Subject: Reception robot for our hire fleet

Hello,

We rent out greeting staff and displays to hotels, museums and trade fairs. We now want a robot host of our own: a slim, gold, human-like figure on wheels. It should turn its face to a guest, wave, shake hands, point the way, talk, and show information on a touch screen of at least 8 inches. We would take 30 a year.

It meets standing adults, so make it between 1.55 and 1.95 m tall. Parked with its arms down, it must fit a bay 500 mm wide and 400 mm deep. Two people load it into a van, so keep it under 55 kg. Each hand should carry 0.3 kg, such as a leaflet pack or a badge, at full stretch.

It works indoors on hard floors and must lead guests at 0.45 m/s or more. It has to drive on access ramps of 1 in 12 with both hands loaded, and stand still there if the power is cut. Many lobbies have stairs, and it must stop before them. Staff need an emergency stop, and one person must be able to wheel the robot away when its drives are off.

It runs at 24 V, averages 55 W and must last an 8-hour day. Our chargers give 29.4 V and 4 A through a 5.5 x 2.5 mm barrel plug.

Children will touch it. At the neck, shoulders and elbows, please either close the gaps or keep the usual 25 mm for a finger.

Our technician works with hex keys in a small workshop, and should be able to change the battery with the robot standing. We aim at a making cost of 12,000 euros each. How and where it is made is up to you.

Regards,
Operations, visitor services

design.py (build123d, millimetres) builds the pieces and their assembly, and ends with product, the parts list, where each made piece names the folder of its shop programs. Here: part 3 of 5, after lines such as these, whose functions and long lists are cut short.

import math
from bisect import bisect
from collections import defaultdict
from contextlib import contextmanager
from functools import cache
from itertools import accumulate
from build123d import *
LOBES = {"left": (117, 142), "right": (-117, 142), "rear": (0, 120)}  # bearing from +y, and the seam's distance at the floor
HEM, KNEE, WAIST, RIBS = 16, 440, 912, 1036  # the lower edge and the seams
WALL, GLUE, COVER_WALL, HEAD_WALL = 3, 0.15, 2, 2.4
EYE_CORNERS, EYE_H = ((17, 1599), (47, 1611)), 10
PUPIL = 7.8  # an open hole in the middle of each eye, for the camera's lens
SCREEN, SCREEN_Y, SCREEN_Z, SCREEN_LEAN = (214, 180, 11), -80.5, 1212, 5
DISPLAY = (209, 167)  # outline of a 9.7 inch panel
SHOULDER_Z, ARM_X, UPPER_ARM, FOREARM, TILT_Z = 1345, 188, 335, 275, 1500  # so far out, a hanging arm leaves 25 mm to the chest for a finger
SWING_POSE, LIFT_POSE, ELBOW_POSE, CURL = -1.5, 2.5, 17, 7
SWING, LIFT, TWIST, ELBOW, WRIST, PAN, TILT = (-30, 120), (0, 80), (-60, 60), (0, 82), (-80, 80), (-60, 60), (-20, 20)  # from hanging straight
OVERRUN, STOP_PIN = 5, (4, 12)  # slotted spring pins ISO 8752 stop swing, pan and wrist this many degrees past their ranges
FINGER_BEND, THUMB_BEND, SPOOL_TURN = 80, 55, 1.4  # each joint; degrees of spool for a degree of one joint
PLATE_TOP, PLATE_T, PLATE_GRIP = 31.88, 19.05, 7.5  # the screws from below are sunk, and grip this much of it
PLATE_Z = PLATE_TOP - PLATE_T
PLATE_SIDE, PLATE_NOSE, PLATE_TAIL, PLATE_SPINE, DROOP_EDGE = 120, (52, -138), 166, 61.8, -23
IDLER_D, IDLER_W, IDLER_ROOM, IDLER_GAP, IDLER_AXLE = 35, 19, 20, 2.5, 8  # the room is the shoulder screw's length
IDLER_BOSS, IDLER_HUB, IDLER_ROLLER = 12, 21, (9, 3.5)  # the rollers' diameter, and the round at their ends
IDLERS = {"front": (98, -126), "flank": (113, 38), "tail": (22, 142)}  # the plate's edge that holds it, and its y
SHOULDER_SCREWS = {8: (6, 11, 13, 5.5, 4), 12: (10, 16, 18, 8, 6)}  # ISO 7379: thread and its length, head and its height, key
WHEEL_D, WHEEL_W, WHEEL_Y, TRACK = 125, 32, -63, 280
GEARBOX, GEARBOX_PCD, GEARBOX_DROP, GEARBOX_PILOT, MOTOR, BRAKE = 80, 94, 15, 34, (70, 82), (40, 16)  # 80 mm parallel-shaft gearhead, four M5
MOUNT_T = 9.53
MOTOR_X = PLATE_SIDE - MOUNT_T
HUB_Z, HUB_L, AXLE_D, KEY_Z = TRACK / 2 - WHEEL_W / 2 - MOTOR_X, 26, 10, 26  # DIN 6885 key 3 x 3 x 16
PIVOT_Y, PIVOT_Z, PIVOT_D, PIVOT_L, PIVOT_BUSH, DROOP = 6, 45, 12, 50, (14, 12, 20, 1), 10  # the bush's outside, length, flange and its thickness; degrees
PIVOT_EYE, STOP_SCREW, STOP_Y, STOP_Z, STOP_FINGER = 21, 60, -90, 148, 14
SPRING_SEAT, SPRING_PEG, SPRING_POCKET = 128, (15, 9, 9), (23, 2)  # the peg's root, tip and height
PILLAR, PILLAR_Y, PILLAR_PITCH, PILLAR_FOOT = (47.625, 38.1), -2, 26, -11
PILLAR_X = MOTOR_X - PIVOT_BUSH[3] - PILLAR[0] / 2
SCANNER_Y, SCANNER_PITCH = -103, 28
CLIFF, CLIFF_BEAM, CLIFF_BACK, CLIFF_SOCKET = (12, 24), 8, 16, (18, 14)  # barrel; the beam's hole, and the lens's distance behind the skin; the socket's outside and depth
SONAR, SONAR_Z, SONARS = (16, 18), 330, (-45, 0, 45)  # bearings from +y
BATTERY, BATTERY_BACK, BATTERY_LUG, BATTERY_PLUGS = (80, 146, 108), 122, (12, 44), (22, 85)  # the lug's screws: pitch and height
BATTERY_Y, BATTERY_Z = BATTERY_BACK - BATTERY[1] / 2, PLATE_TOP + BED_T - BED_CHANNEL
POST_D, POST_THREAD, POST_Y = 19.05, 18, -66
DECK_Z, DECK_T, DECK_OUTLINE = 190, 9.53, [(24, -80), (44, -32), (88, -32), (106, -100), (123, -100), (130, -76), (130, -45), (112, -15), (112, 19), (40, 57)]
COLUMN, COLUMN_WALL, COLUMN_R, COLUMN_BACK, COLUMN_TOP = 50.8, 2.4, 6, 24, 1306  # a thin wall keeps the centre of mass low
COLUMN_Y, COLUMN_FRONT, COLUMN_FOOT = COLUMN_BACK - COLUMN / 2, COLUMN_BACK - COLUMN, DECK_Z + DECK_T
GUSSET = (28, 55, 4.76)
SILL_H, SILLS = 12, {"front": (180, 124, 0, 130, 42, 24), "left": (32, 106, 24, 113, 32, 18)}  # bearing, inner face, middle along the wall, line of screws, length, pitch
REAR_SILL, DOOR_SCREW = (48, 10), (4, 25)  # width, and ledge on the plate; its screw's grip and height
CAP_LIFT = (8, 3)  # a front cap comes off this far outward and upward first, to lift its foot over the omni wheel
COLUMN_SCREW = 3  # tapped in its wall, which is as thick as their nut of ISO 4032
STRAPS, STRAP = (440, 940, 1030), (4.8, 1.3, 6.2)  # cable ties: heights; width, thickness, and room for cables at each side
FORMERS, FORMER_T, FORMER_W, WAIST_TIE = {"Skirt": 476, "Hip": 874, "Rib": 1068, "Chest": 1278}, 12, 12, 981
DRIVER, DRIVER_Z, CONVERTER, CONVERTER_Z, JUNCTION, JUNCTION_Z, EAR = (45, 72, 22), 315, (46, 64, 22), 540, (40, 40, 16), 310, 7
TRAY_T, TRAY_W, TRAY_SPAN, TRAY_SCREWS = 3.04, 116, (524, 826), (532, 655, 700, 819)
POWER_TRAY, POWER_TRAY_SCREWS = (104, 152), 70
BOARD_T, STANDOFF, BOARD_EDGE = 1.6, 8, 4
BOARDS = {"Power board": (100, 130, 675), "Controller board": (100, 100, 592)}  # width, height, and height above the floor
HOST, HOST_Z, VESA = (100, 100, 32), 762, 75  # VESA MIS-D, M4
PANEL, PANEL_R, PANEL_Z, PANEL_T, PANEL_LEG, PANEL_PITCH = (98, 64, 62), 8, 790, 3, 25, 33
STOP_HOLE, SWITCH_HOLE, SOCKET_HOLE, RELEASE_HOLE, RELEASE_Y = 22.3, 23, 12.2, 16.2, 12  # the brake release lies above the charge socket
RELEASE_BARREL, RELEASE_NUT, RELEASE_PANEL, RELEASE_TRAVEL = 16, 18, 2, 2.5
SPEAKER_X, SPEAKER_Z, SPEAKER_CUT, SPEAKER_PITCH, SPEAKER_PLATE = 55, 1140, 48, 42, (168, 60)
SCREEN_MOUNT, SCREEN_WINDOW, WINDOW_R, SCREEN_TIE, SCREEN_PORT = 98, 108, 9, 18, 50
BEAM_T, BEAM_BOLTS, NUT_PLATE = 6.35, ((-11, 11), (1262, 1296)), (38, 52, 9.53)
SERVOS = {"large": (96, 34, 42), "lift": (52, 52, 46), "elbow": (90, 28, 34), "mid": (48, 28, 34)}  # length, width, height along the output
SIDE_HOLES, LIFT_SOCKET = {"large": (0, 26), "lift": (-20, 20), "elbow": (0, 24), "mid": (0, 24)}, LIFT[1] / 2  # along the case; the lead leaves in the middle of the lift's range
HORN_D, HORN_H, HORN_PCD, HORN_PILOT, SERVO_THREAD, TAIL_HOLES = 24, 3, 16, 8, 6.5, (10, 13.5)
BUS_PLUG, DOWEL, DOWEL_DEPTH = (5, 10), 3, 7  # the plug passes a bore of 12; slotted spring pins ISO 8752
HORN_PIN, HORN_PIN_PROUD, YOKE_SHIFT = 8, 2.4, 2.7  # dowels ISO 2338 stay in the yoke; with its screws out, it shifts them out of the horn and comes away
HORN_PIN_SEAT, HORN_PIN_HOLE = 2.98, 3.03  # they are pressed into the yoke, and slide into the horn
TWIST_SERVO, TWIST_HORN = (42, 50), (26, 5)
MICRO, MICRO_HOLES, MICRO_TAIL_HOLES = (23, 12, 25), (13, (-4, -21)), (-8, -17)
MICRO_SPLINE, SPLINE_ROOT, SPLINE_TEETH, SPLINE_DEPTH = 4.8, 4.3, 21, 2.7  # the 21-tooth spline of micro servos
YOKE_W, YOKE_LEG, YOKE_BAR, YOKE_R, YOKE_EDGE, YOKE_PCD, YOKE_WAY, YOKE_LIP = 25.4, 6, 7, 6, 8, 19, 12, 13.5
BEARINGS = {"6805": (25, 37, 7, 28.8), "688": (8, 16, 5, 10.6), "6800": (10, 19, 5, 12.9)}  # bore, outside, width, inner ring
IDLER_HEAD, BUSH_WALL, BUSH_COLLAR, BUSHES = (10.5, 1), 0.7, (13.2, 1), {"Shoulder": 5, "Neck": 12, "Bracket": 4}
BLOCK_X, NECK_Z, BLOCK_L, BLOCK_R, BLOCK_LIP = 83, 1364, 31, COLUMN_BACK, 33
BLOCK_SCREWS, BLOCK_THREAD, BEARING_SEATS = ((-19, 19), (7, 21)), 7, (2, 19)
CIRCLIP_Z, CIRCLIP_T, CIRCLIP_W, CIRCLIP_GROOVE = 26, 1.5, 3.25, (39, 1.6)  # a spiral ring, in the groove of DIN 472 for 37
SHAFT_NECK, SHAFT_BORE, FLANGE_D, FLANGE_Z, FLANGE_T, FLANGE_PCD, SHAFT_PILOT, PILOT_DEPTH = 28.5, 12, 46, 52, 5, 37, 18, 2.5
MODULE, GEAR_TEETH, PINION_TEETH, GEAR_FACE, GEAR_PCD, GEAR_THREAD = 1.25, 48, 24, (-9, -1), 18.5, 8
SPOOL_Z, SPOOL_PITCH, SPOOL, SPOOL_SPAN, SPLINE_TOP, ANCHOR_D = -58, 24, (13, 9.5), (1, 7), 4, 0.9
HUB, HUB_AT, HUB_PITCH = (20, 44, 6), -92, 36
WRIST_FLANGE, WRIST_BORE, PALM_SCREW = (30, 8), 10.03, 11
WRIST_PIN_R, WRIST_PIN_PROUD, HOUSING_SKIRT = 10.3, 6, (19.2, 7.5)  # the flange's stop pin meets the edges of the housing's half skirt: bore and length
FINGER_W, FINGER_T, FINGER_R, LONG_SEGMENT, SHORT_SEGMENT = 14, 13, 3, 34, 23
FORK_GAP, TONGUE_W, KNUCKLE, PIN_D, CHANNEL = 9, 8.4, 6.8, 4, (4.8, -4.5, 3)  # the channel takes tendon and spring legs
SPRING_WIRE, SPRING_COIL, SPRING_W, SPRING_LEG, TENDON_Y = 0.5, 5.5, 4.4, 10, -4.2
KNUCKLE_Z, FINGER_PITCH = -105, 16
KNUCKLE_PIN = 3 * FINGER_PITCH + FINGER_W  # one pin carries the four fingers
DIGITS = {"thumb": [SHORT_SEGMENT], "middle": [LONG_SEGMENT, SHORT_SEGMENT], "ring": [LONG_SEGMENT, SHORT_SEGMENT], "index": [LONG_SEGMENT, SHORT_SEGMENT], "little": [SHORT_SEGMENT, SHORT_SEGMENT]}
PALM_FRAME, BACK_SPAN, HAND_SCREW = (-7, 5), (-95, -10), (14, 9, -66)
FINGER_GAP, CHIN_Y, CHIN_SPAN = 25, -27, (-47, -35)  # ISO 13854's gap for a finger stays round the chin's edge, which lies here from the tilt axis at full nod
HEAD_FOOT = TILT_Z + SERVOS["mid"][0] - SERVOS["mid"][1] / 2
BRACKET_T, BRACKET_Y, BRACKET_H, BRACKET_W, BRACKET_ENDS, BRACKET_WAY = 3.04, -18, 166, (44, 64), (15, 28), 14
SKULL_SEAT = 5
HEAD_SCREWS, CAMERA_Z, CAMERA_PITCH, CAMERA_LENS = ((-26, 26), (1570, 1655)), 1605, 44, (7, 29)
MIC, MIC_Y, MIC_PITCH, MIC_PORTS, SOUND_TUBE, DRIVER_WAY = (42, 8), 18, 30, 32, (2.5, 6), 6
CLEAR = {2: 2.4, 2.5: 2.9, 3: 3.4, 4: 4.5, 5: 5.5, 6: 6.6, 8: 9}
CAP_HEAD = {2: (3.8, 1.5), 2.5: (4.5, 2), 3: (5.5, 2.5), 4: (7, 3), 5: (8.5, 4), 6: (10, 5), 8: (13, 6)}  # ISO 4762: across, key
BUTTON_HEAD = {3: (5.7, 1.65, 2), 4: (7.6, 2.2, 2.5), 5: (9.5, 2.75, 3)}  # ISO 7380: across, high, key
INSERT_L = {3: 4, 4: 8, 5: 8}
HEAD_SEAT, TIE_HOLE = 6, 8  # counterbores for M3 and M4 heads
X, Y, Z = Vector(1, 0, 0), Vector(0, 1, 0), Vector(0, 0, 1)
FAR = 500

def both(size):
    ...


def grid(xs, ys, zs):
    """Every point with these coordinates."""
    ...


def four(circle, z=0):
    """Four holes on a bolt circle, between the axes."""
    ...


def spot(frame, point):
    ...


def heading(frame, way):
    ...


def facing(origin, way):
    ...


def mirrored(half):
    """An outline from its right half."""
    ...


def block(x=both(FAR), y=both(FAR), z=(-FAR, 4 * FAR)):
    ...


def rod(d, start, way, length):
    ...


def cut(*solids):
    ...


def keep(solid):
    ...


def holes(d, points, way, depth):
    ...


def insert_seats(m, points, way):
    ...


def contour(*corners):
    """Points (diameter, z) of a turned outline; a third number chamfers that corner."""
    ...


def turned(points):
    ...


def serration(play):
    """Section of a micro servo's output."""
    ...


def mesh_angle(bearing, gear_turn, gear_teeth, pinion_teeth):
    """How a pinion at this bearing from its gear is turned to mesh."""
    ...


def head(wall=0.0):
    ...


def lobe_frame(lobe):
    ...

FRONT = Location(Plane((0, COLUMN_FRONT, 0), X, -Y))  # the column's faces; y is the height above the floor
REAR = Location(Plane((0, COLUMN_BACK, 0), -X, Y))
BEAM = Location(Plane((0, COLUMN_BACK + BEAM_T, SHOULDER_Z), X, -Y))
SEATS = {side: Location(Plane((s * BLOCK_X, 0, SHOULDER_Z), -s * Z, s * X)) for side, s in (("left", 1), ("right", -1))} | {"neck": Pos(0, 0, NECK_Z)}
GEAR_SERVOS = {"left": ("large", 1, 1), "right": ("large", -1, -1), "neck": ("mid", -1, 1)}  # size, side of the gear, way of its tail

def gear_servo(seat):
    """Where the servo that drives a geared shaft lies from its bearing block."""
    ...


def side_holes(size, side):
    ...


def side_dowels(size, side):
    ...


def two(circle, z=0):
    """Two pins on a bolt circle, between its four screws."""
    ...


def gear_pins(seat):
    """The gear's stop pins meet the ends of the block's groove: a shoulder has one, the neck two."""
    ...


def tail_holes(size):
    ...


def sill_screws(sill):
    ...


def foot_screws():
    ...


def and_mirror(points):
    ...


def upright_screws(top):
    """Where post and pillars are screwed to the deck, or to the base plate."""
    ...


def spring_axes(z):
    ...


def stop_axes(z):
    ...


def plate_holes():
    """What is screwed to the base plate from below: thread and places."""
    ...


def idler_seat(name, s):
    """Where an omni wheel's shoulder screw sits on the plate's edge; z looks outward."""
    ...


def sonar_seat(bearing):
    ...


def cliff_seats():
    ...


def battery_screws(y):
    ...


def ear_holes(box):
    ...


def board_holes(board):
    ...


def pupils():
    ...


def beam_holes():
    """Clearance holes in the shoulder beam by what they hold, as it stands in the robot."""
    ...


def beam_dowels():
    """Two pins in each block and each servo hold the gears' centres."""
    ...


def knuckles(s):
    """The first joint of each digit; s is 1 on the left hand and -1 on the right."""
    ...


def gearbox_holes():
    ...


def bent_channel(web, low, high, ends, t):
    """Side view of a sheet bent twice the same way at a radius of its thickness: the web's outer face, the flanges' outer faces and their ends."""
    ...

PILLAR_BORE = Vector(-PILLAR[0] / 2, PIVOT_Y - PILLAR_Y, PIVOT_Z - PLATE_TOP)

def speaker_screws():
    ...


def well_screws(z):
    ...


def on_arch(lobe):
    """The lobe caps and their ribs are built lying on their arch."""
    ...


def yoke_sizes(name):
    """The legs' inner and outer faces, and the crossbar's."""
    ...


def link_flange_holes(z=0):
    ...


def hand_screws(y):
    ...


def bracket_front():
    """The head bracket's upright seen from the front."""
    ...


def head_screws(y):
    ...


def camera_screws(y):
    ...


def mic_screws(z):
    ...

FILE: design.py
@cache
def make_head_bracket():
    with BuildPart() as bracket:
        extrude(bent_channel(BRACKET_Y - BRACKET_T, 0, BRACKET_H, BRACKET_ENDS, BRACKET_T), BRACKET_W[1] / 2, both=True)
        with BuildSketch(Plane.XZ):
            Polygon(*bracket_front(), align=None)
        extrude(amount=FAR, both=True, mode=Mode.INTERSECT)
        holes(CLEAR[3], link_flange_holes(), Z, BRACKET_T)
        holes(DRIVER_WAY, link_flange_holes(BRACKET_H - BRACKET_T), Z, BRACKET_T)  # a driver reaches the foot's screws through these
        holes(3, mic_screws(BRACKET_H - BRACKET_T), Z, BRACKET_T)
        holes(CLEAR[3], [p - HEAD_FOOT * Z for p in head_screws(BRACKET_Y) + camera_screws(BRACKET_Y)], -Y, BRACKET_T)
        holes(BRACKET_WAY, [(0, MIC_Y, BRACKET_H - BRACKET_T)], Z, BRACKET_T)  # cable ways
        holes(YOKE_WAY, [(0, BRACKET_Y, CAMERA_Z - HEAD_FOOT)], -Y, BRACKET_T)
    return bracket.part


def eyes(grown):
    inner, outer = (Vector(*p) for p in EYE_CORNERS)
    bulge = (outer - inner).normalized().rotate(Axis.Z, 90) * (EYE_H / 2)
    with BuildSketch(Plane.XZ) as pair:
        with BuildLine():
            for side in both(1):
                ThreePointArc(inner, (inner + outer) / 2 + bulge * side, outer)
        make_face()
        fillet(pair.vertices(), 1.5)
        offset(amount=grown)
        mirror(about=Plane.YZ)
    return pair.sketch


def neck_opening():
    """Room for the yoke as the head nods. Behind, it is too narrow for a finger; under the chin it stays wider than one."""
    half, drop, nod = YOKE_W / 2 + 3, 70, math.radians(TILT[1])
    spread, front = drop * math.tan(nod), CHIN_Y / math.cos(nod)
    with BuildSketch(Plane.YZ) as side:
        Polygon((front - spread, TILT_Z - drop), (half + spread, TILT_Z - drop), (half, TILT_Z), (front, TILT_Z), align=None)
    return side.sketch


def head_details(bosses):
    """Hollows a half of the head round its bosses, and opens it for the neck."""
    cut(head(HEAD_WALL).cut(*bosses))
    extrude(neck_opening(), yoke_sizes("Neck")[1] + 2.5, both=True, mode=Mode.SUBTRACT)


@cache
def make_face_shell():
    seat = BRACKET_Y - BRACKET_T
    with BuildPart() as shell:
        add(head() & block(y=(-FAR, 0)))
        add(head(HEAD_WALL / 2 + 0.1) & block(y=(-FAR, 3)))  # lip
        head_details([rod(9, p, -Y, FAR) for p in head_screws(seat)])
        extrude(eyes(0.2), FAR, mode=Mode.SUBTRACT)
        insert_seats(3, head_screws(seat), -Y)
    return shell.part


@cache
def make_skull():
    with BuildPart() as shell:
        add(head() & block(y=(0, FAR)))
        cut(head(HEAD_WALL / 2 - 0.1) & block(y=(-1, 3.3)))
        head_details([])
        add([rod(10, p, Y, FAR) & head(HEAD_WALL / 2) for p in head_screws(BRACKET_Y)])
        holes(CLEAR[3], head_screws(BRACKET_Y), Y, FAR)
        holes(6.5, head_screws(BRACKET_Y + SKULL_SEAT), Y, FAR)
        ports = [p + MIC_Y * Y for p in four(MIC_PORTS, HEAD_FOOT + BRACKET_H + MIC[1])]  # a tube leads from each microphone through the crown
        add([rod(SOUND_TUBE[1], p, Z, FAR) & head(HEAD_WALL / 2) for p in ports])
        holes(SOUND_TUBE[0], ports, Z, FAR)
    return shell.part


@cache
def make_eye_lens():
    (_, low), (wide, high) = EYE_CORNERS
    with BuildPart() as lens:
        extrude(eyes(-0.1), FAR)
        keep(head())
        add(head(HEAD_WALL + GLUE) & block(both(wide + 1), (-FAR, -25), (low - 7, high + 7)))  # a band behind the face joins the two
        cut(head(HEAD_WALL + 1.6))
        holes(PUPIL, pupils(), -Y, FAR)
    return lens.part


# ================================================================ bought parts

def key_socket(key, top, depth):
    extrude(Face(Wire.make_polygon([(key / math.sqrt(3) * X).rotate(Axis.Z, 60 * k) + top * Z for k in range(6)])), depth, dir=-Z, mode=Mode.SUBTRACT)


@cache
def make_cap_screw(m, length):
    d, key = CAP_HEAD[m]
    with BuildPart() as screw:
        revolve(turned(contour((0, -length), (m, -length, 0.1 * m), (m, 0), (d, 0), (d, m, 0.1 * m), (0, m))), Axis.Z)
        key_socket(key, m, 0.55 * m)
    return screw.part


@cache
def make_button_screw(m, length):
    d, high, key = BUTTON_HEAD[m]
    with BuildPart() as screw:
        with BuildSketch(Plane.XZ):
            with BuildLine():
                Polyline((0.45 * m, high), (0, high), (0, -length), (0.4 * m, -length), (m / 2, 0.1 * m - length), (m / 2, 0), (d / 2, 0), (d / 2, 0.1 * m))
                RadiusArc((0.45 * m, high), (d / 2, 0.1 * m), m)
            make_face()
        revolve(axis=Axis.Z)
        key_socket(key, high, 0.33 * m)
    return screw.part


@cache
def make_set_screw(m, length):
    with BuildPart() as screw:
        revolve(turned(contour((0, -length), (m, -length, m / 8), (m, 0), (0, 0))), Axis.Z)
        key_socket(m / 2, 0, m / 2)
    return screw.part


def ring(bore, d, z0, z1):
    with BuildPart() as part:
        revolve(turned([(bore, z0), (d, z0), (d, z1), (bore, z1)]), Axis.Z)
    return part.part


@cache
def make_insert(m):
    return ring(m, m + 1, -INSERT_L[m], 0)

@cache
def make_wheel_washer():
    return ring(4.3, 12, 0, 1)


@cache
def make_gear_bush():
    with BuildPart() as bush:
        add(ring(SHAFT_BORE - 2 * BUSH_WALL, SHAFT_BORE, GEAR_FACE[0], 0))
        cut(block(both(0.25), (0, FAR)))  # split, to go round the lead once its plug has passed
    return bush.part


@cache
def make_yoke_bush(name):
    bore, (rim, t) = YOKE_WAY - 2 * BUSH_WALL, BUSH_COLLAR
    with BuildPart() as bush:
        revolve(turned([(bore, -BUSHES[name]), (YOKE_WAY, -BUSHES[name]), (YOKE_WAY, 0), (rim, 0), (rim, t), (bore, t)]), Axis.Z)
        cut(block(both(0.25), (0, FAR)))  # split, to go round the leads once their plugs have passed
    return bush.part


@cache
def make_spring_pin(long):
    with BuildPart() as pin:
        revolve(turned(contour((1.8, -long), (DOWEL, -long, 0.3), (DOWEL, 0, 0.3), (1.8, 0))), Axis.Z)
        cut(block(both(0.18), (-FAR, 0)))
    return pin.part


@cache
def make_horn_pin():
    with BuildPart() as pin:
        revolve(turned(contour((0, 0), (DOWEL, 0, 0.3), (DOWEL, HORN_PIN, 0.3), (0, HORN_PIN))), Axis.Z)
    return pin.part


@cache
def make_stop_pin():
    (d, long), wall = STOP_PIN, 0.8
    with BuildPart() as pin:
        revolve(turned(contour((d - 2 * wall, 0), (d, 0, 0.3), (d, long, 0.3), (d - 2 * wall, long))), Axis.Z)
        cut(block(both(0.2), (-FAR, 0)))
    return pin.part


@cache
def make_shoulder_screw(d, long):
    m, thread, head_d, high, key = SHOULDER_SCREWS[d]
    with BuildPart() as screw:
        revolve(turned(contour((0, -thread), (m, -thread, 0.6), (m, 0), (d - 0.02, 0, 0.2), (d - 0.02, long), (head_d, long), (head_d, long + high, 0.5), (0, long + high))), Axis.Z)
        key_socket(key, long + high, 0.6 * high)
    return screw.part


@cache
def make_pivot_bush():
    d, long, flange, t = PIVOT_BUSH
    with BuildPart() as bush:
        revolve(turned(contour((PIVOT_D + 0.04, t - long), (d, t - long, 0.5), (d, 0), (flange, 0), (flange, t), (PIVOT_D + 0.04, t))), Axis.Z)
    return bush.part


@cache
def make_lock_nut():
    with BuildPart() as nut:
        with BuildSketch():
            RegularPolygon(6.5, 6, major_radius=False)
        extrude(amount=6.8)
        keep(Solid.revolve(turned(contour((8, 0), (15.1, 0, 0.9), (15.1, 6.8, 0.9), (8, 6.8))), 360, Axis.Z))
    return nut.part


@cache
def make_cable_tie():
    """Drawn tight round the column and the cables at its sides."""
    (wide, t, room), half = STRAP, COLUMN / 2
    corners = [(half - 3, -half), (half + room, 6 - half), (half + room, half - 6), (half - 3, half)]
    with BuildPart() as tie:
        with BuildSketch():
            inside = Polygon(*mirrored(corners), align=None)
            offset(amount=t)
            add(inside, mode=Mode.SUBTRACT)
        extrude(amount=wide / 2, both=True)
        add(block(both(4), (-half, -half - 5.6), both(3.95)))  # its head
    return tie.part


@cache
def make_standoff():
    with BuildPart() as standoff:
        with BuildSketch():
            RegularPolygon(2.75, 6, major_radius=False)
        extrude(amount=STANDOFF)
        add(rod(3, (0, 0, 0), -Z, 6))
        holes(3, [(0, 0, STANDOFF)], -Z, 6)
    return standoff.part


@cache
def make_finger_pin(long):
    with BuildPart() as pin:
        revolve(turned(contour((0, 0), (PIN_D, 0, 0.3), (PIN_D, long, 0.3), (0, long))), Axis.Z)
    return pin.part


@cache
def make_finger_spring():
    with BuildPart() as spring:
        add(rod(SPRING_COIL + SPRING_WIRE + 0.1, (-SPRING_W / 2, 0, 0), X, SPRING_W))
        holes(SPRING_COIL - SPRING_WIRE - 0.1, [(-SPRING_W / 2, 0, 0)], X, SPRING_W)
        add([rod(SPRING_WIRE, spring_leg(1, 0), Z, SPRING_LEG), Rot(X=-CURL) * rod(SPRING_WIRE, spring_leg(-1, 0), -Z, SPRING_LEG)])
    return spring.part


def spring_leg(end, long=SPRING_LEG):
    return Vector(end * (SPRING_W - SPRING_WIRE - 0.1) / 2, SPRING_COIL / 2, end * long)


@cache
def make_inner_ring(size):
    bore, _, width, split = BEARINGS[size]
    return ring(bore, split, 0, width)


@cache
def make_outer_ring(size):
    _, d, width, split = BEARINGS[size]
    rim = d - 0.3 * (d - BEARINGS[size][0])
    with BuildPart() as outer:
        revolve(turned([(split + 0.1, 0.3), (rim, 0.3), (rim, 0), (d, 0), (d, width), (rim, width), (rim, width - 0.3), (split + 0.1, width - 0.3)]), Axis.Z)  # with its seals
    return outer.part


@cache
def make_circlip():
    with BuildPart() as clip:
        with BuildSketch():
            Circle(CIRCLIP_GROOVE[0] / 2)
            Circle(CIRCLIP_GROOVE[0] / 2 - CIRCLIP_W, mode=Mode.SUBTRACT)
            Rectangle(3, CIRCLIP_GROOVE[0], align=(Align.CENTER, Align.MAX), mode=Mode.SUBTRACT)
        extrude(amount=CIRCLIP_T)
    return clip.part


@cache
def make_gearmotor():
    with BuildPart() as motor:
        with BuildSketch():
            with Locations((0, GEARBOX_DROP)):
                RectangleRounded(GEARBOX, GEARBOX, 8)
        extrude(amount=-48)
        add([rod(MOTOR[0], (0, GEARBOX_DROP, 0), -Z, MOTOR[1]), rod(BRAKE[0], (0, GEARBOX_DROP, -MOTOR[1]), -Z, BRAKE[1]), rod(GEARBOX_PILOT, (0, 0, 0), Z, 3)])
        cut(block(both(8), (GEARBOX_DROP + MOTOR[0] / 2 - 6, FAR), (-67, -58)))  # keyed socket for phases, Hall sensors and brake
        holes(12.06, [(0, 0, -12)], Z, FAR)
        holes(5, gearbox_holes(), -Z, 10)
    return motor.part


@cache
def make_gearmotor_shaft():
    end = HUB_Z + HUB_L - 0.5
    with BuildPart() as shaft:
        revolve(turned(contour((0, -12), (12, -12), (12, HUB_Z), (AXLE_D, HUB_Z), (AXLE_D, end, 0.5), (0, end))), Axis.Z)
        add(Pos(0, AXLE_D / 2 - 1.8, KEY_Z) * KEY_WAY * make_key(), mode=Mode.SUBTRACT)
        holes(4, [(0, 0, end)], -Z, 10)
    return shaft.part


KEY_WAY = Location(Plane((0, 0, 0), Z, Y))


@cache
def make_key():
    with BuildPart() as key:
        with BuildSketch():
            SlotOverall(16, 3)
        extrude(amount=3)
    return key.part


@cache
def make_wheel():
    bore, rim = AXLE_D + 0.02, WHEEL_D - 28
    with BuildPart() as wheel:
        revolve(turned(contour((bore, 0), (30, 0), (34, 11), (rim - 4, 11), (rim, 0), (WHEEL_D, 0, 3), (WHEEL_D, WHEEL_W, 3), (rim, WHEEL_W), (rim - 4, 19), (34, 19), (30, HUB_L), (bore, HUB_L))), Axis.Z)
        cut(block(both(1.51), (0, AXLE_D / 2 + 1.4)))
    return wheel.part


@cache
def make_idler():
    side, bore = (IDLER_ROOM - IDLER_W) / 2, IDLER_AXLE + 0.06
    half, (roller, end) = [(bore, 0.2), (IDLER_BOSS, 0.2), (IDLER_BOSS, side), (IDLER_HUB, side)], IDLER_ROLLER
    with BuildPart() as wheel:
        revolve(turned(half + [(d, IDLER_ROOM - z) for d, z in half[::-1]]), Axis.Z)
        with BuildSketch(Plane.XZ):
            with Locations(*grid((IDLER_D - roller) / 2, [IDLER_ROOM / 2 + z for z in both(IDLER_W / 4)], 0)):
                RectangleRounded(roller, IDLER_W / 2 - 0.5, end)
        revolve(axis=Axis.Z)
    return wheel.part


@cache
def make_cliff_sensor():
    d, long = CLIFF
    with BuildPart() as sensor:
        revolve(turned(contour((0, -long), (d - 0.2, -long, 0.5), (d - 0.2, 0, 0.5), (CLIFF_BEAM - 1, 0), (CLIFF_BEAM - 1, -0.5), (0, -0.5))), Axis.Z)
        cut(block(both(3), both(2), (-long, 5 - long)))  # keyed socket
    return sensor.part


@cache
def make_sonar():
    d, long = SONAR
    with BuildPart() as sensor:
        revolve(turned(contour((0, -long), (d - 0.2, -long, 0.5), (d - 0.2, 0.5, 0.5), (0, 0.5))), Axis.Z)
        cut(block(both(4), both(2.5), (-long, 5 - long)))  # keyed socket
    return sensor.part


@cache
def make_scanner():
    with BuildPart() as scanner:
        with BuildSketch():
            RectangleRounded(38, 38, 6)
        extrude(amount=14)
        revolve(turned(contour((0, 14), (35, 14), (35, 33, 2), (0, 33))), Axis.Z)
        holes(3, grid(both(SCANNER_PITCH / 2), 0, 0), Z, 8)
        cut(block((-18, -10), (14, FAR), (4, 8)))  # keyed socket
    return scanner.part


@cache
def make_battery():
    wide, deep, high = BATTERY
    with BuildPart() as pack:
        with BuildSketch():
            RectangleRounded(wide, deep, 7)
        extrude(amount=high)
        add(block(both(BATTERY_LUG[0]), (deep / 2, deep / 2 + 2), (BATTERY_LUG[1] - BATTERY_Z - 6, 12)))
        holes(CLEAR[4], [p - BATTERY_Z * Z for p in battery_screws(deep / 2)], Y, 2)
        cut(*[block((x - 8, x + 8), (deep / 2 - 8, deep), (BATTERY_PLUGS[1] - 4, BATTERY_PLUGS[1] + 4)) for x in both(BATTERY_PLUGS[0])])  # XT60 for the load, keyed socket for charge
    return pack.part


def eared_box(box, sockets):
    """sockets: the middle of each keyed socket's mouth."""
    wide, high, deep = box
    with BuildPart() as case:
        with BuildSketch():
            RectangleRounded(wide, high + 4 * EAR, 4)
        extrude(amount=3)
        add(block(both(wide / 2), both(high / 2), (0, deep)))
        cut(*[block((x - 1.5, x + 1.5), z=(deep - 4, deep)) for x in range(-15, 16, 6)])  # cooling fins
        cut(*[Pos(p) * block(both(5), both(5), both(3.5)) for p in sockets])
        holes(CLEAR[COLUMN_SCREW], ear_holes(box), Z, 3)
    return case.part


@cache
def make_wheel_driver():
    return eared_box(DRIVER, grid(both(12.5), both(DRIVER[1] / 2), 12))


@cache
def make_converter():
    return eared_box(CONVERTER, grid(both(CONVERTER[0] / 2), both(16), 10))


@cache
def make_sensor_box():
    return eared_box(JUNCTION, grid(both(JUNCTION[0] / 2), (-12, 0, 12), 7.5) + grid(both(10), JUNCTION[1] / 2, 7.5))


@cache
def make_host():
    wide, high, deep = HOST
    with BuildPart() as host:
        with BuildSketch():
            RectangleRounded(wide, high, 6)
        extrude(amount=deep)
        cut(*[block((x - 1.5, x + 1.5), z=(deep - 5, deep)) for x in range(-40, 41, 8)])  # cooling fins
        cut(*[block((x - 6, x + 6), (y - 6, y + 6), (9, 15)) for x in (-38, -19, 19, 38) for y in both(high / 2)])  # sockets
        holes(4, grid(both(VESA / 2), both(VESA / 2), 0), Z, 7)
    return host.part


@cache
def make_display():
    deep = SCREEN[2]
    with BuildPart() as display:
        with BuildSketch():
            RectangleRounded(*DISPLAY, 1.5)
        extrude(amount=WALL - deep)
        add(block(both(SCREEN_PORT / 2 - 1), both(SCREEN_PORT / 2 - 1), (-deep - 8, -1)))  # its driver and sockets
        holes(4, grid(both(VESA / 2), both(VESA / 2), WALL - deep), Z, 5.5)
    return display.part


@cache
def make_speaker():
    with BuildPart() as speaker:
        with BuildSketch():
            RectangleRounded(52, 52, 5)
        extrude(amount=2)
        revolve(turned([(0, -32), (40, -32), (40, -18), (SPEAKER_CUT - 1, 0), (0, 0)]), Axis.Z)
        revolve(turned([(0, -9), (16, -12), (43, 2), (0, 2)]), Axis.Z, mode=Mode.SUBTRACT)  # cone
        holes(CLEAR[3], grid(both(SPEAKER_PITCH / 2), both(SPEAKER_PITCH / 2), 0), Z, 2)
    return speaker.part


@cache
def make_stop_body():
    with BuildPart() as body:
        revolve(turned(contour((0, -13), (22, -13), (22, 0), (29.5, 0), (29.5, 11, 1), (18.3, 11), (18.3, 5), (0, 5))), Axis.Z)
    return body.part


@cache
def make_stop_head():
    with BuildPart() as mushroom:
        add(rod(40, (0, 0, 20), Z, 19))
        fillet(mushroom.edges().group_by(Axis.Z)[-1], 9.5)
        add(rod(18, (0, 0, 10.2), Z, 10))
    return mushroom.part


@cache
def make_stop_nut():
    return ring(22, 29, -PANEL_T - 6, -PANEL_T)


@cache
def make_stop_contacts():
    with BuildPart() as contacts:
        add([block(both(14.75), both(14.75), (-19, -13)), *[block(both(19), (s * 0.15, s * 9.85), (-47, -19)) for s in both(1)]])
        holes(6.5, grid(both(14), both(5), -47), Z, 2)  # terminal screws
    return contacts.part


@cache
def make_switch_body():
    with BuildPart() as body:
        revolve(turned(contour((0, -17), (SWITCH_HOLE - 0.3, -17), (SWITCH_HOLE - 0.3, 0), (26, 0), (26, 2.2, 0.8), (0, 2.2))), Axis.Z)
        with BuildSketch(Plane.XZ):  # sprung wings
            Polygon(*mirrored([(11.15, -16), (12.25, -PANEL_T - 0.9), (11.5, -PANEL_T)]), align=None)
        extrude(amount=2.5, both=True)
        Sphere(9.8, mode=Mode.SUBTRACT)
        add([block(both(3.15), (y - 0.4, y + 0.4), (-25, -17)) for y in both(3.5)])
    return body.part


@cache
def make_switch_rocker():
    with BuildPart() as rocker:
        Sphere(9.6)
        keep(Rot(X=10) * block(z=(-4.8, 3)))
    return rocker.part


@cache
def make_charge_socket():
    with BuildPart() as socket:
        revolve(turned(contour((0, -14), (12, -14), (12, 0), (13.8, 0), (13.8, 2, 0.5), (6.3, 2), (6.3, -8), (2.45, -8), (2.45, 1), (0, 1))), Axis.Z)
        add([block(both(1.1), (y - 0.2, y + 0.2), (-18.5, -14)) for y in both(2)])
    return socket.part


@cache
def make_socket_nut():
    with BuildPart() as nut:
        with BuildSketch(Plane.XY.offset(-PANEL_T)):
            RegularPolygon(7, 6, major_radius=False)
            Circle(6, mode=Mode.SUBTRACT)
        extrude(amount=-4.3)
    return nut.part


@cache
def make_release_body():
    with BuildPart() as body:
        revolve(turned(contour((0, -26), (14, -26), (14, -15), (RELEASE_BARREL, -15), (RELEASE_BARREL, 0), (18, 0), (18, 2, 0.8), (12.2, 2), (12.2, -0.6 - RELEASE_TRAVEL), (0, -0.6 - RELEASE_TRAVEL))), Axis.Z)
        add([block((x - 0.25, x + 0.25), both(1.4), (-33, -26)) for x in (-4, 0, 4)])
    return body.part


@cache
def make_release_button():
    with BuildPart() as button:
        add(rod(12, (0, 0, -0.5), Z, 2.8))
        fillet(button.edges().group_by(Axis.Z)[-1], 0.25)
    return button.part


@cache
def make_release_nut():
    with BuildPart() as nut:
        with BuildSketch(Plane.XY.offset(-RELEASE_PANEL)):
            RegularPolygon(RELEASE_NUT / 2, 6, major_radius=False)
            Circle(RELEASE_BARREL / 2 + 0.04, mode=Mode.SUBTRACT)
        extrude(amount=-3)
    return nut.part


def bus_socket(face, turn, deep=4):
    """A keyed socket in a servo's case, at this distance and bearing from the output."""
    return Rot(Z=turn) * block((face - deep, FAR), both(BUS_PLUG[0] / 2), both(BUS_PLUG[1] / 2))


def servo_output(high):
    """The horn's seat, and the idler's thread opposite."""
    holes(HORN_D + 0.4, [(0, 0, high / 2)], -Z, 1.7)
    holes(HORN_PILOT + 0.06, [(0, 0, high / 2)], -Z, 10)
    holes(4, [(0, 0, -high / 2)], Z, 7)


@cache
def make_servo(size):
    long, wide, high = SERVOS[size]
    tail = long - wide / 2
    with BuildPart() as case:
        with BuildSketch() as plan:
            with Locations((0, tail - long / 2)):
                Rectangle(wide, long)
            fillet(plan.vertices().group_by(Axis.Y)[0], 8)
        extrude(amount=high / 2, both=True)
        servo_output(high)
        for s in both(1):
            holes(3, side_holes(size, s), -s * X, SERVO_THREAD)
            holes(DOWEL, side_dowels(size, s), -s * X, DOWEL_DEPTH)
        cut(bus_socket(wide / 2, 0), bus_socket(wide / 2, 180), bus_socket(tail, 90))
        holes(3, tail_holes(size), -Y, SERVO_THREAD)
    return case.part


@cache
def make_lift_servo():
    """Square toward the shoulder's disc, and round where the yoke and its cable pass."""
    _, wide, high = SERVOS["lift"]
    with BuildPart() as case:
        with BuildSketch() as plan:
            Circle(wide / 2)
            Rectangle(wide / 2, wide, align=(Align.MAX, Align.CENTER))
            fillet(plan.vertices().group_by(Axis.X)[0], 3)
        extrude(amount=high / 2, both=True)
        chamfer(case.edges().filter_by(Plane.XY), 2)
        servo_output(high)
        holes(3, side_holes("lift", -1), X, SERVO_THREAD)
        cut(bus_socket(wide / 2, 180), bus_socket(wide / 2, 90 - LIFT_SOCKET, 7))
    return case.part


@cache
def make_horn():
    with BuildPart() as horn:
        revolve(turned([(0, -13), (HORN_PILOT, -13), (HORN_PILOT, -4.5), (HORN_D, -4.5), (HORN_D, 0), (HORN_PILOT - 0.03, 0), (HORN_PILOT - 0.03, 0.8), (0, 0.8)]), Axis.Z)
        holes(3, four(HORN_PCD), -Z, 4.5)
        holes(HORN_PIN_HOLE, two(HORN_PCD), -Z, 4.5)
    return horn.part


@cache
def make_twist_servo():
    (d, high), (horn, top) = TWIST_SERVO, TWIST_HORN
    with BuildPart() as case:
        revolve(turned(contour((0, -top - high), (d, -top - high, 1), (d, -top, 1), (horn + 0.4, -top), (horn + 0.4, -6.7), (12.06, -6.7), (12.06, -25), (0, -25))), Axis.Z)
        cut(block(*[both(size / 2) for size in BUS_PLUG], (-FAR, 6 - top - high)))  # keyed socket for the elbow's lead
        holes(3, link_flange_holes(-top - high), Z, SERVO_THREAD)
    return case.part


@cache
def make_twist_horn():
    with BuildPart() as horn:
        revolve(turned([(8, -25), (12, -25), (12, -SERVO_THREAD), (TWIST_HORN[0], -SERVO_THREAD), (TWIST_HORN[0], 0), (YOKE_WAY - 0.04, 0), (YOKE_WAY - 0.04, 1.5), (8, 1.5)]), Axis.Z)
        holes(3, four(YOKE_PCD), -Z, SERVO_THREAD)
    return horn.part


@cache
def make_micro_servo():
    long, wide, high = MICRO
    with BuildPart() as case:
        with BuildSketch() as plan:
            with Locations((0, (long - wide) / 2)):
                Rectangle(wide, long)
            fillet(plan.vertices().group_by(Axis.Y)[0], 3)
        extrude(amount=-high)
        holes(MICRO_SPLINE + 0.06, [(0, 0, 0)], -Z, 6)
        holes(2.2, grid(-wide / 2, *MICRO_HOLES), X, wide)
        holes(2, grid(0, long - wide / 2, MICRO_TAIL_HOLES), -Y, 5.5)
    return case.part


@cache
def make_micro_spline():
    with BuildPart() as spline:
        add([rod(MICRO_SPLINE, (0, 0, -6), Z, 6.5), rod(SPLINE_ROOT - 0.1, (0, 0, 0), Z, SPLINE_TOP)])
        extrude(Face(Wire.make_polygon(serration(-0.01))), SPOOL_SPAN[0] + SPLINE_DEPTH - 0.2, dir=Z)
        holes(2, [(0, 0, SPLINE_TOP)], -Z, 4)
    return spline.part


@cache
def make_servo_hub():
    wide, long, high = HUB
    with BuildPart() as hub:
        with BuildSketch():
            RectangleRounded(wide, long, 2)
        extrude(amount=high)
        cut(*[block((x - 2, x + 2), (y - 3, y + 3), (1.5, high - 1)) for x in both(wide / 2) for y in (-10, 0, 10)])  # keyed sockets
        holes(2.2, grid(0, both(HUB_PITCH / 2), 0), Z, high)
    return hub.part


@cache
def make_camera():
    with BuildPart() as camera:
        with BuildSketch():
            RectangleRounded(80, 20, 4)
        extrude(amount=18)
        add([rod(CAMERA_LENS[0], (p.X, 0, 0), Z, CAMERA_LENS[1]) for p in pupils()])
        holes(3, grid(both(CAMERA_PITCH / 2), 0, 0), Z, 7)
        cut(block(both(4.5), (-FAR, -5), (7, 11)), block(both(4.5), both(2), (0, 5)))  # sockets for keyed USB plugs of 9 x 4
    return camera.part


@cache
def make_microphones():
    with BuildPart() as array:
        revolve(turned(contour((0, 0), (MIC[0], 0), (*MIC, 1), (0, MIC[1]))), Axis.Z)
        holes(CLEAR[3], grid(both(MIC_PITCH / 2), 0, 0), Z, MIC[1])
        holes(HEAD_SEAT, grid(both(MIC_PITCH / 2), 0, 4), Z, MIC[1])
        holes(2, four(MIC_PORTS, MIC[1]), -Z, 1)
        cut(block(both(4.5), both(2), (0, 5)))  # keyed socket
    return array.part


# ================================================================ putting it together

places, bodies, steps = defaultdict(list), defaultdict(list, frame=[]), [[]]
joins, joints, stops, couples, springs, drives, tools, cables, wheels = ([] for _ in range(9))
HERE, SIDES = Location(), {"left": 1, "right": -1}


def xyz(vector):
    return [round(v, 4) + 0.0 for v in Vector(vector)]


def place(piece, at=HERE, body="frame"):
    """Notes a copy, and gives its name."""
    places[piece].append(at)
    bodies[body].append(f"{piece}-{len(places[piece])}")
    return bodies[body][-1]


def fit(copies, *moves, frame=HERE, **more):
    """A step of assembly; the moves lead from the place outward."""
    step, moves = {"put": [copies] if isinstance(copies, str) else list(copies), **more}, [heading(frame, move) for move in moves]
    if len(moves) == 1:
        step |= {"from": xyz(moves[0].normalized()), "travel": round(moves[0].length, 1)}
    elif moves:
        step["path"] = [xyz(move) for move in moves]
    steps[-1].append(step)
    return copies


@contextmanager
def group(name, *moves, frame=HERE):
    """What is built on the bench and then fitted as one."""
    steps.append([])
    yield
    built = steps.pop()
    steps[-1].append({"group": name, "steps": built})
    fit("@" + name, *moves, frame=frame)


def screws(kind, m, length, points, out, frame=HERE, body="frame", room=10):
    """Screws whose heads bear at the points and look along out; room is how far from the work they start. In steel and aluminium they take medium thread lock."""
    return fit([place(f"{kind} screw M{m}x{length}", frame * facing(p, out), body) for p in points], out * (length + room), frame=frame)


def inserts(m, points, out, host, frame=HERE, body="frame"):
    for copy in fit([place(f"Insert M{m}", frame * facing(p, out), body) for p in points], out * 20, frame=frame):
        joins.append([copy, host, "press"])  # knurled, and melted in with a hot tip


def dowels(long, points, out, through, frame=HERE, body="frame"):
    """Spring pins, driven flush through the first piece into the second."""
    for copy in fit([place(f"Spring pin {DOWEL}x{long}", frame * facing(p, out), body) for p in points], out * (long + 10), frame=frame):
        joins.extend([copy, piece, "press"] for piece in through)


def stop_pins(points, host, frame, body):
    """They are pressed into the bare piece with their slots outward, so that a closed side meets each stop."""
    for pin in fit([place("Stop pin", frame * Pos(p) * Rot(Z=math.degrees(math.atan2(p.X, -p.Y))), body) for p in points], 30 * Z, frame=frame):
        joins.append([pin, host, "press"])


def bearing(size, at, housing, fixed, turning, move):
    """Presses a bearing in by its outer ring."""
    outer, _ = fit([place(f"Bearing {size} outer ring", at, fixed), place(f"Bearing {size} inner ring", at, turning)], move, frame=at)
    joins.append([outer, housing, "press"])


def hinge(name, on, moves, frame, axis, span=None, pose=0, **more):
    joints.append({"name": name, "type": "hinge", "on": on, "moves": moves, "at": xyz(frame.position), "axis": xyz(heading(frame, axis)), **({"range": [v - pose for v in span]} if span else {}), **more})


def drive(joint, by, rated, peak, speed, brake=False):
    drives.append({"joint": joint, "by": list(by), "rated": rated, "peak": peak, "speed": speed, "brake": brake})


def servo(size, at, case_body, horn_body, turn=HERE):
    return [place(f"{size.title()} servo", at, case_body), place(f"{size.title()} servo horn", at * Pos(0, 0, SERVOS[size][2] / 2 + HORN_H) * turn, horn_body)]


def wheel_drive(side, s):
    """Gearmotor and wheel on their swing arm, with the pillar that it hangs on; gives the swing arm."""
    at, arm_body, wheel = Location(Plane((s * MOTOR_X, WHEEL_Y, WHEEL_D / 2), s * Y, s * X)), f"{side} suspension", f"{side} wheel"
    pivot, foot = facing((s * MOTOR_X, PIVOT_Y, PIVOT_Z), -s * X), Pos(s * PILLAR_X, PILLAR_Y, PLATE_TOP)
    with group(f"{side} drive", 200 * Z):
        motor = fit([place("Gearmotor", at, arm_body), place("Gearmotor shaft", at, wheel)])
        mount = fit(place("Motor mount", at if s > 0 else at * Pos(0, 0, MOUNT_T) * Rot(Y=180), arm_body), 60 * Z, frame=at)
        screws("Button", 5, 16, [p + MOUNT_T * Z for p in gearbox_holes()], Z, at, arm_body)
        fit(place("Key", at * Pos(0, AXLE_D / 2 - 1.8, KEY_Z) * KEY_WAY, wheel), 100 * Y, frame=at)
        wheels.append([wheel, fit(place("Wheel", at * Pos(0, 0, HUB_Z), wheel), 40 * Z, frame=at)])
        fit(place("Wheel washer", at * Pos(0, 0, HUB_Z + HUB_L), wheel), 20 * Z, frame=at)
        screws("Cap", 4, 10, [(0, 0, HUB_Z + HUB_L + 1)], Z, at, wheel)
        with group(f"{side} pillar", 80 * Y):
            pillar = fit(place("Pillar", foot))
            for end in both(1):
                joins.append([fit(place("Pivot bush", foot * facing(PILLAR_BORE + (1 + end) * PILLAR[0] / 2 * X, end * X)), 25 * end * X), pillar, "press"])
        fit(place("Pivot screw", pivot, arm_body), 110 * Z, frame=pivot)
    hinge(arm_body, "frame", arm_body, Pos(s * PILLAR_X, PIVOT_Y, PIVOT_Z), X, (0, DROOP))
    hinge(wheel, arm_body, wheel, at * Pos(0, 0, HUB_Z), s * Z)
    drive(wheel, motor, 5.5, 9.5, 500, brake=True)
    return mount


def chassis():
    sunk = {name: [p + (PLATE_TOP - PLATE_GRIP) * Z for p in points] for name, (_, points) in plate_holes().items()}
    plate = fit(place("Base plate", Pos(0, 0, PLATE_Z)))
    for name in IDLERS:
        for side, s in SIDES.items():
            at, body = idler_seat(name, s), f"{side} {name} idler"
            wheels.append([body, fit(place("Omni wheel", at, body), 70 * Z)])
            fit(place(f"Axle screw {IDLER_ROOM}", at), 110 * Z, frame=at)
            hinge(body, "frame", body, at * Pos(0, 0, IDLER_ROOM / 2), s * Z)  # its rollers let it slide sideways
    fit(place("Battery bed", Pos(0, 0, PLATE_TOP)), 40 * Z)
    screws("Cap", 8, 20, sunk["bed"], -Z, room=40)
    fit(place("Scanner", Pos(0, SCANNER_Y, PLATE_TOP)), 40 * Z)
    screws("Cap", 3, 12, sunk["scanner"], -Z, room=40)
    fit(place("Post", Pos(0, POST_Y, PLATE_TOP)), 50 * Z)
    mounts = [wheel_drive(side, s) for side, s in SIDES.items()]
    screws("Cap", 8, 20, sunk["uprights"], -Z, room=40)
    seats = spring_axes(SPRING_SEAT)[::-1]
    for side, seat, spring in zip(SIDES, seats, fit([place("Wheel spring", Pos(p)) for p in seats], 80 * Z)):
        springs.append({"copy": spring, "from": [f"{side} suspension", xyz(seat)], "to": ["frame", xyz((seat.X, seat.Y, DECK_Z + SPRING_POCKET[1]))]})

    foot = Pos(0, COLUMN_Y, COLUMN_FOOT)
    with group("column", 50 * Z):
        deck, column = fit(place("Deck", Pos(0, 0, DECK_Z))), fit(place("Column", foot), 30 * Z)
        joins.append([column, deck, "weld"])
        for k in range(4):
            gusset = fit(place("Gusset", foot * Rot(Z=90 * k) * Pos(COLUMN / 2, GUSSET[2] / 2, 0) * Rot(X=90)), 140 * X, frame=Rot(Z=90 * k))
            joins.extend([[gusset, deck, "weld"], [gusset, column, "weld"]])
        for s in (1, -1):
            at = Location(Plane((s * COLUMN / 2, COLUMN_Y, DRIVER_Z), s * Y, s * X))
            fit(place("Wheel driver", at), 110 * Z, frame=at)
            screws("Cap", COLUMN_SCREW, 8, [p + 3 * Z for p in ear_holes(DRIVER)], Z, at, room=110)
        at = REAR * Pos(0, JUNCTION_Z, 0)
        fit(place("Sensor box", at), 60 * Y)
        screws("Cap", COLUMN_SCREW, 8, [p + 3 * Z for p in ear_holes(JUNCTION)], Z, at, room=60)
    screws("Cap", 8, 25, [p + COLUMN_FOOT * Z for p in upright_screws(DECK_Z)], Z, room=60)
    for side, tip, mount in zip(SIDES, stop_axes(STOP_Z)[::-1], mounts):  # each stop screw is set with the robot on a level floor, and locked
        with group(f"{side} stop screw", 80 * Z):
            stop = fit(place("Stop screw", Pos(tip + STOP_SCREW * Z)))
            fit(place("Lock nut", Pos(tip.X, tip.Y, COLUMN_FOOT)), -70 * Z)
        stops.extend({"joint": f"{side} suspension", "at": at, "between": [mount, other]} for at, other in ((0, stop), (DROOP, plate)))

    with group("base cover", COLUMN_TOP * Z):
        cover = fit(place("Base cover"))
        knee = fit(place("Knee ring"), -(KNEE + 20) * Z)
        joins.append([knee, cover, "glue"])
        for at in cliff_seats():
            joins.append([fit(place("Cliff sensor", at * Pos(0, 0, -CLIFF_BACK)), -60 * Z, frame=at), knee, "glue"])
        for name, turn, points in (("Front", SILLS["front"][0], sill_screws("front")), ("Left", SILLS["left"][0], sill_screws("left")), ("Right", -SILLS["left"][0], and_mirror(sill_screws("left"))[2:])):
            bar = fit(place(f"{name} sill", Rot(Z=-turn)), -50 * Z)
            joins.append([bar, cover, "glue"])
            inserts(5, [p + PLATE_TOP * Z for p in points], -Z, bar)
        for at in map(sonar_seat, SONARS):
            joins.append([fit(place("Sonar", at), 100 * Z, frame=at), cover, "glue"])
    screws("Cap", 5, 16, sunk["sills"], -Z, room=40)
    fit(place("Battery", Pos(0, BATTERY_Y, BATTERY_Z)), 220 * Y)
    screws("Cap", 4, 10, battery_screws(BATTERY_BACK + 2), Y, room=60)
    for lobe in LOBES:
        lift = [] if lobe == "rear" else [Vector(0, *CAP_LIFT)]
        with group(f"{lobe} lobe", *lift, 160 * Y, frame=lobe_frame(lobe)):
            cap = fit(place(f"{lobe.title()} lobe cap", on_arch(lobe)))
            rib = fit(place(f"{lobe.title()} arch rib", on_arch(lobe)), -40 * Z, frame=on_arch(lobe))
            joins.append([rib, cap, "glue"])
            if lobe == "rear":
                joins.append([fit(place("Rear sill"), -100 * Y), cap, "glue"])
            else:
                inserts(5, [Vector(SIDES[lobe] * p.X, p.Y, PLATE_TOP) for p in foot_screws()], -Z, rib)
    screws("Cap", 5, 16, sunk["lobe caps"], -Z, room=40)
    screws("Cap", 5, 12, [(0, PLATE_TAIL + DOOR_SCREW[0], DOOR_SCREW[1])], Y, room=40)


def board_place(board):
    return (REAR if board == "Power board" else FRONT) * Pos(0, BOARDS[board][2], TRAY_T + STANDOFF)


PANEL_FACE = REAR * Pos(0, PANEL_Z, PANEL[2])
HOST_PLACE = FRONT * Pos(0, HOST_Z, TRAY_T)


def mount_board(board):
    at = board_place(board)
    fit([place("Standoff", at * Pos(p - STANDOFF * Z)) for p in board_holes(board)], 50 * Z, frame=at)
    fit(place(board, at), 50 * Z, frame=at)
    screws("Cap", 3, 6, [p + BOARD_T * Z for p in board_holes(board)], Z, at, room=40)

def electronics():
    with group("tray", -250 * Y):
        fit(place("Tray", FRONT))
        fit(place("Host", HOST_PLACE), -30 * Y)
        screws("Cap", 4, 8, grid(both(VESA / 2), both(VESA / 2), -TRAY_T), -Z, HOST_PLACE)
        mount_board("Controller board")
    screws("Cap", COLUMN_SCREW, 8, grid(0, TRAY_SCREWS, TRAY_T), Z, FRONT, room=60)
    at = REAR * Pos(0, BOARDS["Power board"][2], 0)
    with group("power tray", 250 * Y):
        fit(place("Power tray", at))
        mount_board("Power board")
    screws("Cap", COLUMN_SCREW, 8, grid(0, both(POWER_TRAY_SCREWS), TRAY_T), Z, at, room=60)
    at = REAR * Pos(0, CONVERTER_Z, 0)
    fit(place("Converter", at), 200 * Y)
    screws("Cap", COLUMN_SCREW, 8, [p + 3 * Z for p in ear_holes(CONVERTER)], Z, at, room=60)

    switch, (socket, release) = PANEL_FACE * Pos(PANEL_PITCH, 0, 0), (PANEL_FACE * Pos(-PANEL_PITCH, y, 0) for y in both(RELEASE_Y))
    with group("rear panel", 200 * Y):
        panel = fit(place("Rear panel", REAR * Pos(0, PANEL_Z, 0)))
        joins.append([fit([place("Main switch", switch), place("Switch rocker", switch, "rocker")], 40 * Y)[0], panel, "snap"])
        fit(place("Charge socket", socket), 30 * Y)
        fit(place("Socket nut", socket), -70 * Y)
        fit([place("Brake release", release), place("Release button", release, "release button")], 45 * Y)
        fit(place("Release nut", release * Pos(0, 0, RELEASE_PANEL - PANEL_T)), -70 * Y)
        fit([place("Stop button", PANEL_FACE), place("Stop head", PANEL_FACE, "stop head")], 30 * Y)
        fit(place("Stop nut", PANEL_FACE), -70 * Y)
        fit(place("Stop contacts", PANEL_FACE), -70 * Y)
    screws("Cap", COLUMN_SCREW, 12, grid(0, both(PANEL_LEG), 8 - PANEL[2]), Z, PANEL_FACE, room=100)
    hinge("main switch", "frame", "rocker", switch, -X, (0, 20), holds_by=["Switch rocker-1", "Main switch-1"])
    joints.append({"name": "stop button", "type": "slide", "on": "frame", "moves": "stop head", "at": xyz(PANEL_FACE.position), "axis": xyz(-Y), "range": [0, 5],
                   "holds_by": ["Stop head-1", "Stop button-1"]})  # it latches, and is turned to let go
    joints.append({"name": "brake release", "type": "slide", "on": "frame", "moves": "release button", "at": xyz(release.position), "axis": xyz(-Y), "range": [0, RELEASE_TRAVEL],
                   "holds_by": ["Release button-1", "Brake release-1"]})  # its own spring returns it

    at = REAR * Pos(0, SPEAKER_Z, 0)
    with group("speakers", 200 * Y):
        fit(place("Speaker plate", at))
        fit([place("Speaker", at * Pos(x, 0, TRAY_T)) for x in both(SPEAKER_X)], 45 * Y)
        screws("Cap", 3, 6, [p + (TRAY_T + 2) * Z for p in speaker_screws()], Z, at)
    screws("Cap", COLUMN_SCREW, 8, grid(0, both(SPEAKER_PITCH / 2), TRAY_T), Z, at)
    for tie in fit([place("Cable tie", Pos(0, COLUMN_Y, z)) for z in STRAPS], in_place="tied"):
        joins.append([tie, "Column-1", "tie"])


def beam_screws(points, m, length, kind="Cap"):
    screws(kind, m, length, [p + BEAM_T * Y for p in points], Y)


def shoulder_beam():
    fit(place("Nut plate", REAR * Pos(0, FORMERS["Chest"], -COLUMN_WALL - NUT_PLATE[2])), 70 * Z)
    fit(place("Shoulder beam", BEAM), 120 * Z)
    beam_screws(beam_holes()["column"][1], 6, 20)


def cartridge(seat, body, shaft, turn):
    """On the bench the block slides on to the shaft, and the gear clamps its inner rings; gives block and gear."""
    at = SEATS[seat]
    with group(f"{seat} bearing block", -70 * Z, frame=at):
        housing = fit(place("Bearing block", at))
        bearing("6805", at * Pos(0, 0, BEARING_SEATS[0]), housing, "frame", body, 40 * Z)
        fit(place("Bearing spacer", at * Pos(0, 0, BEARING_SEATS[0] + BEARINGS["6805"][2]), body), 40 * Z, frame=at)
        bearing("6805", at * Pos(0, 0, BEARING_SEATS[1]), housing, "frame", body, 40 * Z)
        joins.append([fit(place("Circlip", at * Pos(0, 0, CIRCLIP_Z)), 20 * Z, frame=at), housing, "snap"])
        if seat == "neck":
            fit(place("Neck well"), 40 * Z)
            screws("Button", 3, 8, well_screws(BLOCK_L + WALL), Z, at, room=30)
            joins.append([fit(place("Neck ring"), 40 * Z), "Neck well-1", "glue"])
    turned_at = at * Rot(Z=turn)
    with group(f"{seat} gear", -30 * Z, frame=at):
        gear = fit(place("Gear", turned_at, body))
        stop_pins(gear_pins(seat), gear, turned_at, body)
    dowels(16, two(GEAR_PCD, GEAR_FACE[0]), -Z, (gear, shaft), turned_at, body)
    screws("Button", 3, 16, four(GEAR_PCD, GEAR_FACE[0]), -Z, turned_at, body)
    joins.append([fit(place("Gear bush", at, body), -20 * Z, frame=at), gear, "press"])
    return housing, gear


def gear_train(seat, joint, body, housing, gear, turn, sense, span):
    """Pins and screws a cartridge to the beam, and its servo beside it; gives the servo."""
    (size, side, _), at, rotor = GEAR_SERVOS[seat], SEATS[seat], f"{joint} pinion"
    block_pins, servo_pins = ([p + BEAM_T * Y for p in pair] for pair in beam_dowels()[seat])
    dowels(12, block_pins, Y, ("Shoulder beam-1", housing))
    beam_screws([spot(at, p) for p in grid(BLOCK_SCREWS[0], BLOCK_R, BLOCK_SCREWS[1])], 4, 12, "Button")
    local = gear_servo(seat)
    phase = Rot(Z=mesh_angle(math.degrees(math.atan2(local.position.Y, local.position.X)), turn, GEAR_TEETH, PINION_TEETH) - local.orientation.Z)
    horn, wide = at * local * Pos(0, 0, SERVOS[size][2] / 2 + HORN_H) * phase, GEAR_FACE[1] - GEAR_FACE[0]
    with group(f"{joint} servo", 4 * side * X, -80 * Y, frame=at):
        motor = fit(servo(size, at * local, "frame", rotor, phase))
        pinion = fit(place("Pinion", horn, rotor), 20 * Z, frame=horn)
        dowels(12, two(HORN_PCD, wide), Z, (pinion, motor[1]), horn, rotor)
        screws("Button", 3, 12, four(HORN_PCD, wide), Z, horn, rotor)
    dowels(12, servo_pins, Y, ("Shoulder beam-1", motor[0]))
    beam_screws(beam_holes()[seat][1], 3, 12)
    hinge(joint, "frame", body, at * Pos(0, 0, BLOCK_L / 2), sense * Z, *span)
    hinge(rotor, "frame", rotor, horn, sense * Z)
    couples.append({"follows": rotor, "drive": joint, "ratio": -GEAR_TEETH / PINION_TEETH, "between": [pinion, gear]})
    return motor


def yoke_with_bearing(name, at, body, case_body, *moves):
    """Dowels and bearing are pressed into the bare yoke, over an anvil between its legs, so that no press bears on a servo."""
    inner, outer, top, _ = yoke_sizes(name)
    with group(f"{body} fork", *moves, frame=at):
        fork = fit(place(f"{name} yoke", at, body))
        for pin in fit([place("Horn pin", at * Pos(p), body) for p in two(HORN_PCD, inner - HORN_PIN_PROUD)], 20 * Z, frame=at):
            joins.append([pin, fork, "press"])
        bearing("688", at * Pos(0, 0, -outer), fork, body, case_body, -20 * Z)
        if name in BUSHES:  # a cable passes the crossbar
            joins.append([fit(place(f"{name} bush", at * facing(top * Y, Y), body), 25 * Y, frame=at), fork, "press"])


def close_yoke(name, at, body, case_body):
    """Screws a yoke to its servo's horn, and puts the idler bush through its bearing."""
    inner, outer, _, _ = yoke_sizes(name)
    screws("Button", 3, 10, four(HORN_PCD, outer), Z, at, body)
    fit(place("Idler bush", at * facing((0, 0, HORN_H - inner), -Z), case_body), -25 * Z, frame=at)
    screws("Button", 4, 16, [(0, 0, -outer - IDLER_HEAD[1])], -Z, at, case_body)


def arm_frames(s):
    shoulder = Pos(0, 0, SHOULDER_Z) * Rot(X=-SWING_POSE) * Pos(s * ARM_X, 0, 0) * Rot(Z=90 - 90 * s)
    lifted = shoulder * Rot(Y=-LIFT_POSE)
    upper = lifted * Rot(Z=90 - 90 * s)
    fore = upper * Pos(0, 0, -UPPER_ARM) * Rot(X=-ELBOW_POSE)
    return shoulder, lifted, upper, fore, fore * Pos(0, 0, -FOREARM) * Rot(Z=-90 * s)


def digit_frames(s, digit):
    """Each joint of a digit as its parent holds it, and the length of the segment that turns on it."""
    at, found = arm_frames(s)[4] * knuckles(s)[digit], []
    for long in DIGITS[digit] + [0]:
        found.append((at, long))
        at = at * Rot(X=-CURL) * Pos(0, 0, -long)
    return found


def finger_spring(at, parent_body, child_body):
    spring = fit(place("Finger spring", at, parent_body), -30 * Z, frame=at)
    springs.append({"copy": spring, "from": [parent_body, xyz(spot(at, spring_leg(1)))], "to": [child_body, xyz(spot(at * Rot(X=-CURL), spring_leg(-1)))]})


def finger_pin(piece, long, at, parent, body, side=1):
    """Its knurled end goes in last, and bites only the outer cheek."""
    joins.append([fit(place(piece, at * facing((-long / 2, 0, 0), X), body), side * (long + 30) * X, frame=at), parent, "press"])


def hand(side, s):
    at, body, names = arm_frames(s)[4], f"{side} hand", {LONG_SEGMENT: "Long segment", SHORT_SEGMENT: "Short segment", 0: "Fingertip"}
    palm = fit(place(f"{side.title()} palm", at, body))
    inserts(3, grid(both(PALM_SCREW), 0, 0), Z, palm, at, body)
    wrist = at * Rot(Z=90 + 90 * (1 - s))
    with group(f"{side} wrist flange", 30 * Z, frame=at):
        flange = fit(place("Wrist flange", wrist, body))
        stop_pins([Vector(-WRIST_PIN_R, 0, WRIST_FLANGE[1] + WRIST_PIN_PROUD - STOP_PIN[1])], flange, wrist, body)
    screws("Cap", 3, 12, grid(both(PALM_SCREW), 0, WRIST_FLANGE[1]), Z, at, body)
    with group(f"{side} pad", -40 * Y, frame=at):
        pad = fit(place(f"{side.title()} palm pad", at, body))
        inserts(3, hand_screws(PALM_FRAME[0]), Y, pad, at, body)
    for digit in DIGITS:
        chain, bend = digit_frames(s, digit), THUMB_BEND if digit == "thumb" else FINGER_BEND
        links = [body] + [f"{side} {digit} {k + 1}" for k in range(len(chain))]
        finger_spring(chain[0][0], body, links[1])
        with group(f"{side} {digit}", -30 * Z, frame=chain[0][0] * Rot(X=-CURL)):
            bone = fit(place(names[chain[0][1]], chain[0][0] * Rot(X=-CURL), links[1]))
            for k, (joint, long) in enumerate(chain[1:], 1):
                finger_spring(joint, links[k], links[k + 1])
                parent, bone = bone, fit(place(names[long], joint * Rot(X=-CURL), links[k + 1]), -30 * Z, frame=joint * Rot(X=-CURL))
                finger_pin("Finger pin", FINGER_W, joint, parent, links[k])
        if digit == "thumb":
            finger_pin("Finger pin", FINGER_W, chain[0][0], palm, body, s)
        for k, (joint, _) in enumerate(chain):
            hinge(links[k + 1], links[k], links[k + 1], joint, -X, (0, bend))
            # One tendon pulls all joints of a finger: they share its travel as springs and the thing held allow, not evenly
            couples.append({"follows": links[k + 1], "drive": f"{side} {digit}", "ratio": round(1 / (SPOOL_TURN * len(chain)), 4), "cable": True})
    finger_pin("Knuckle pin", KNUCKLE_PIN, at * Pos(0, 0, KNUCKLE_Z), palm, body, -s)
    fit(place("Hand back", at, body), 30 * Y, frame=at)
    screws("Cap", 3, 20, hand_screws(HAND_SCREW[1]), Y, at, body)
    tools.append({"on": palm, "at": xyz(spot(at, (0, -25, KNUCKLE_Z + 20))), "payload_kg": 0.3})
    return flange


def micro_servo(at, body, rotor, piece, turn, *moves):
    """A micro servo with a spool or pinion on its output."""
    with group(f"{rotor} servo", *moves, frame=at):
        motor = fit([place("Micro servo", at, body), place("Micro servo spline", at * turn, rotor)])
        wheel = fit(place(piece, at * turn, rotor), 15 * Z, frame=at)
        screws("Cap", 2, 6, [(0, 0, SPOOL_SPAN[1])], Z, at, rotor)
    return motor, wheel
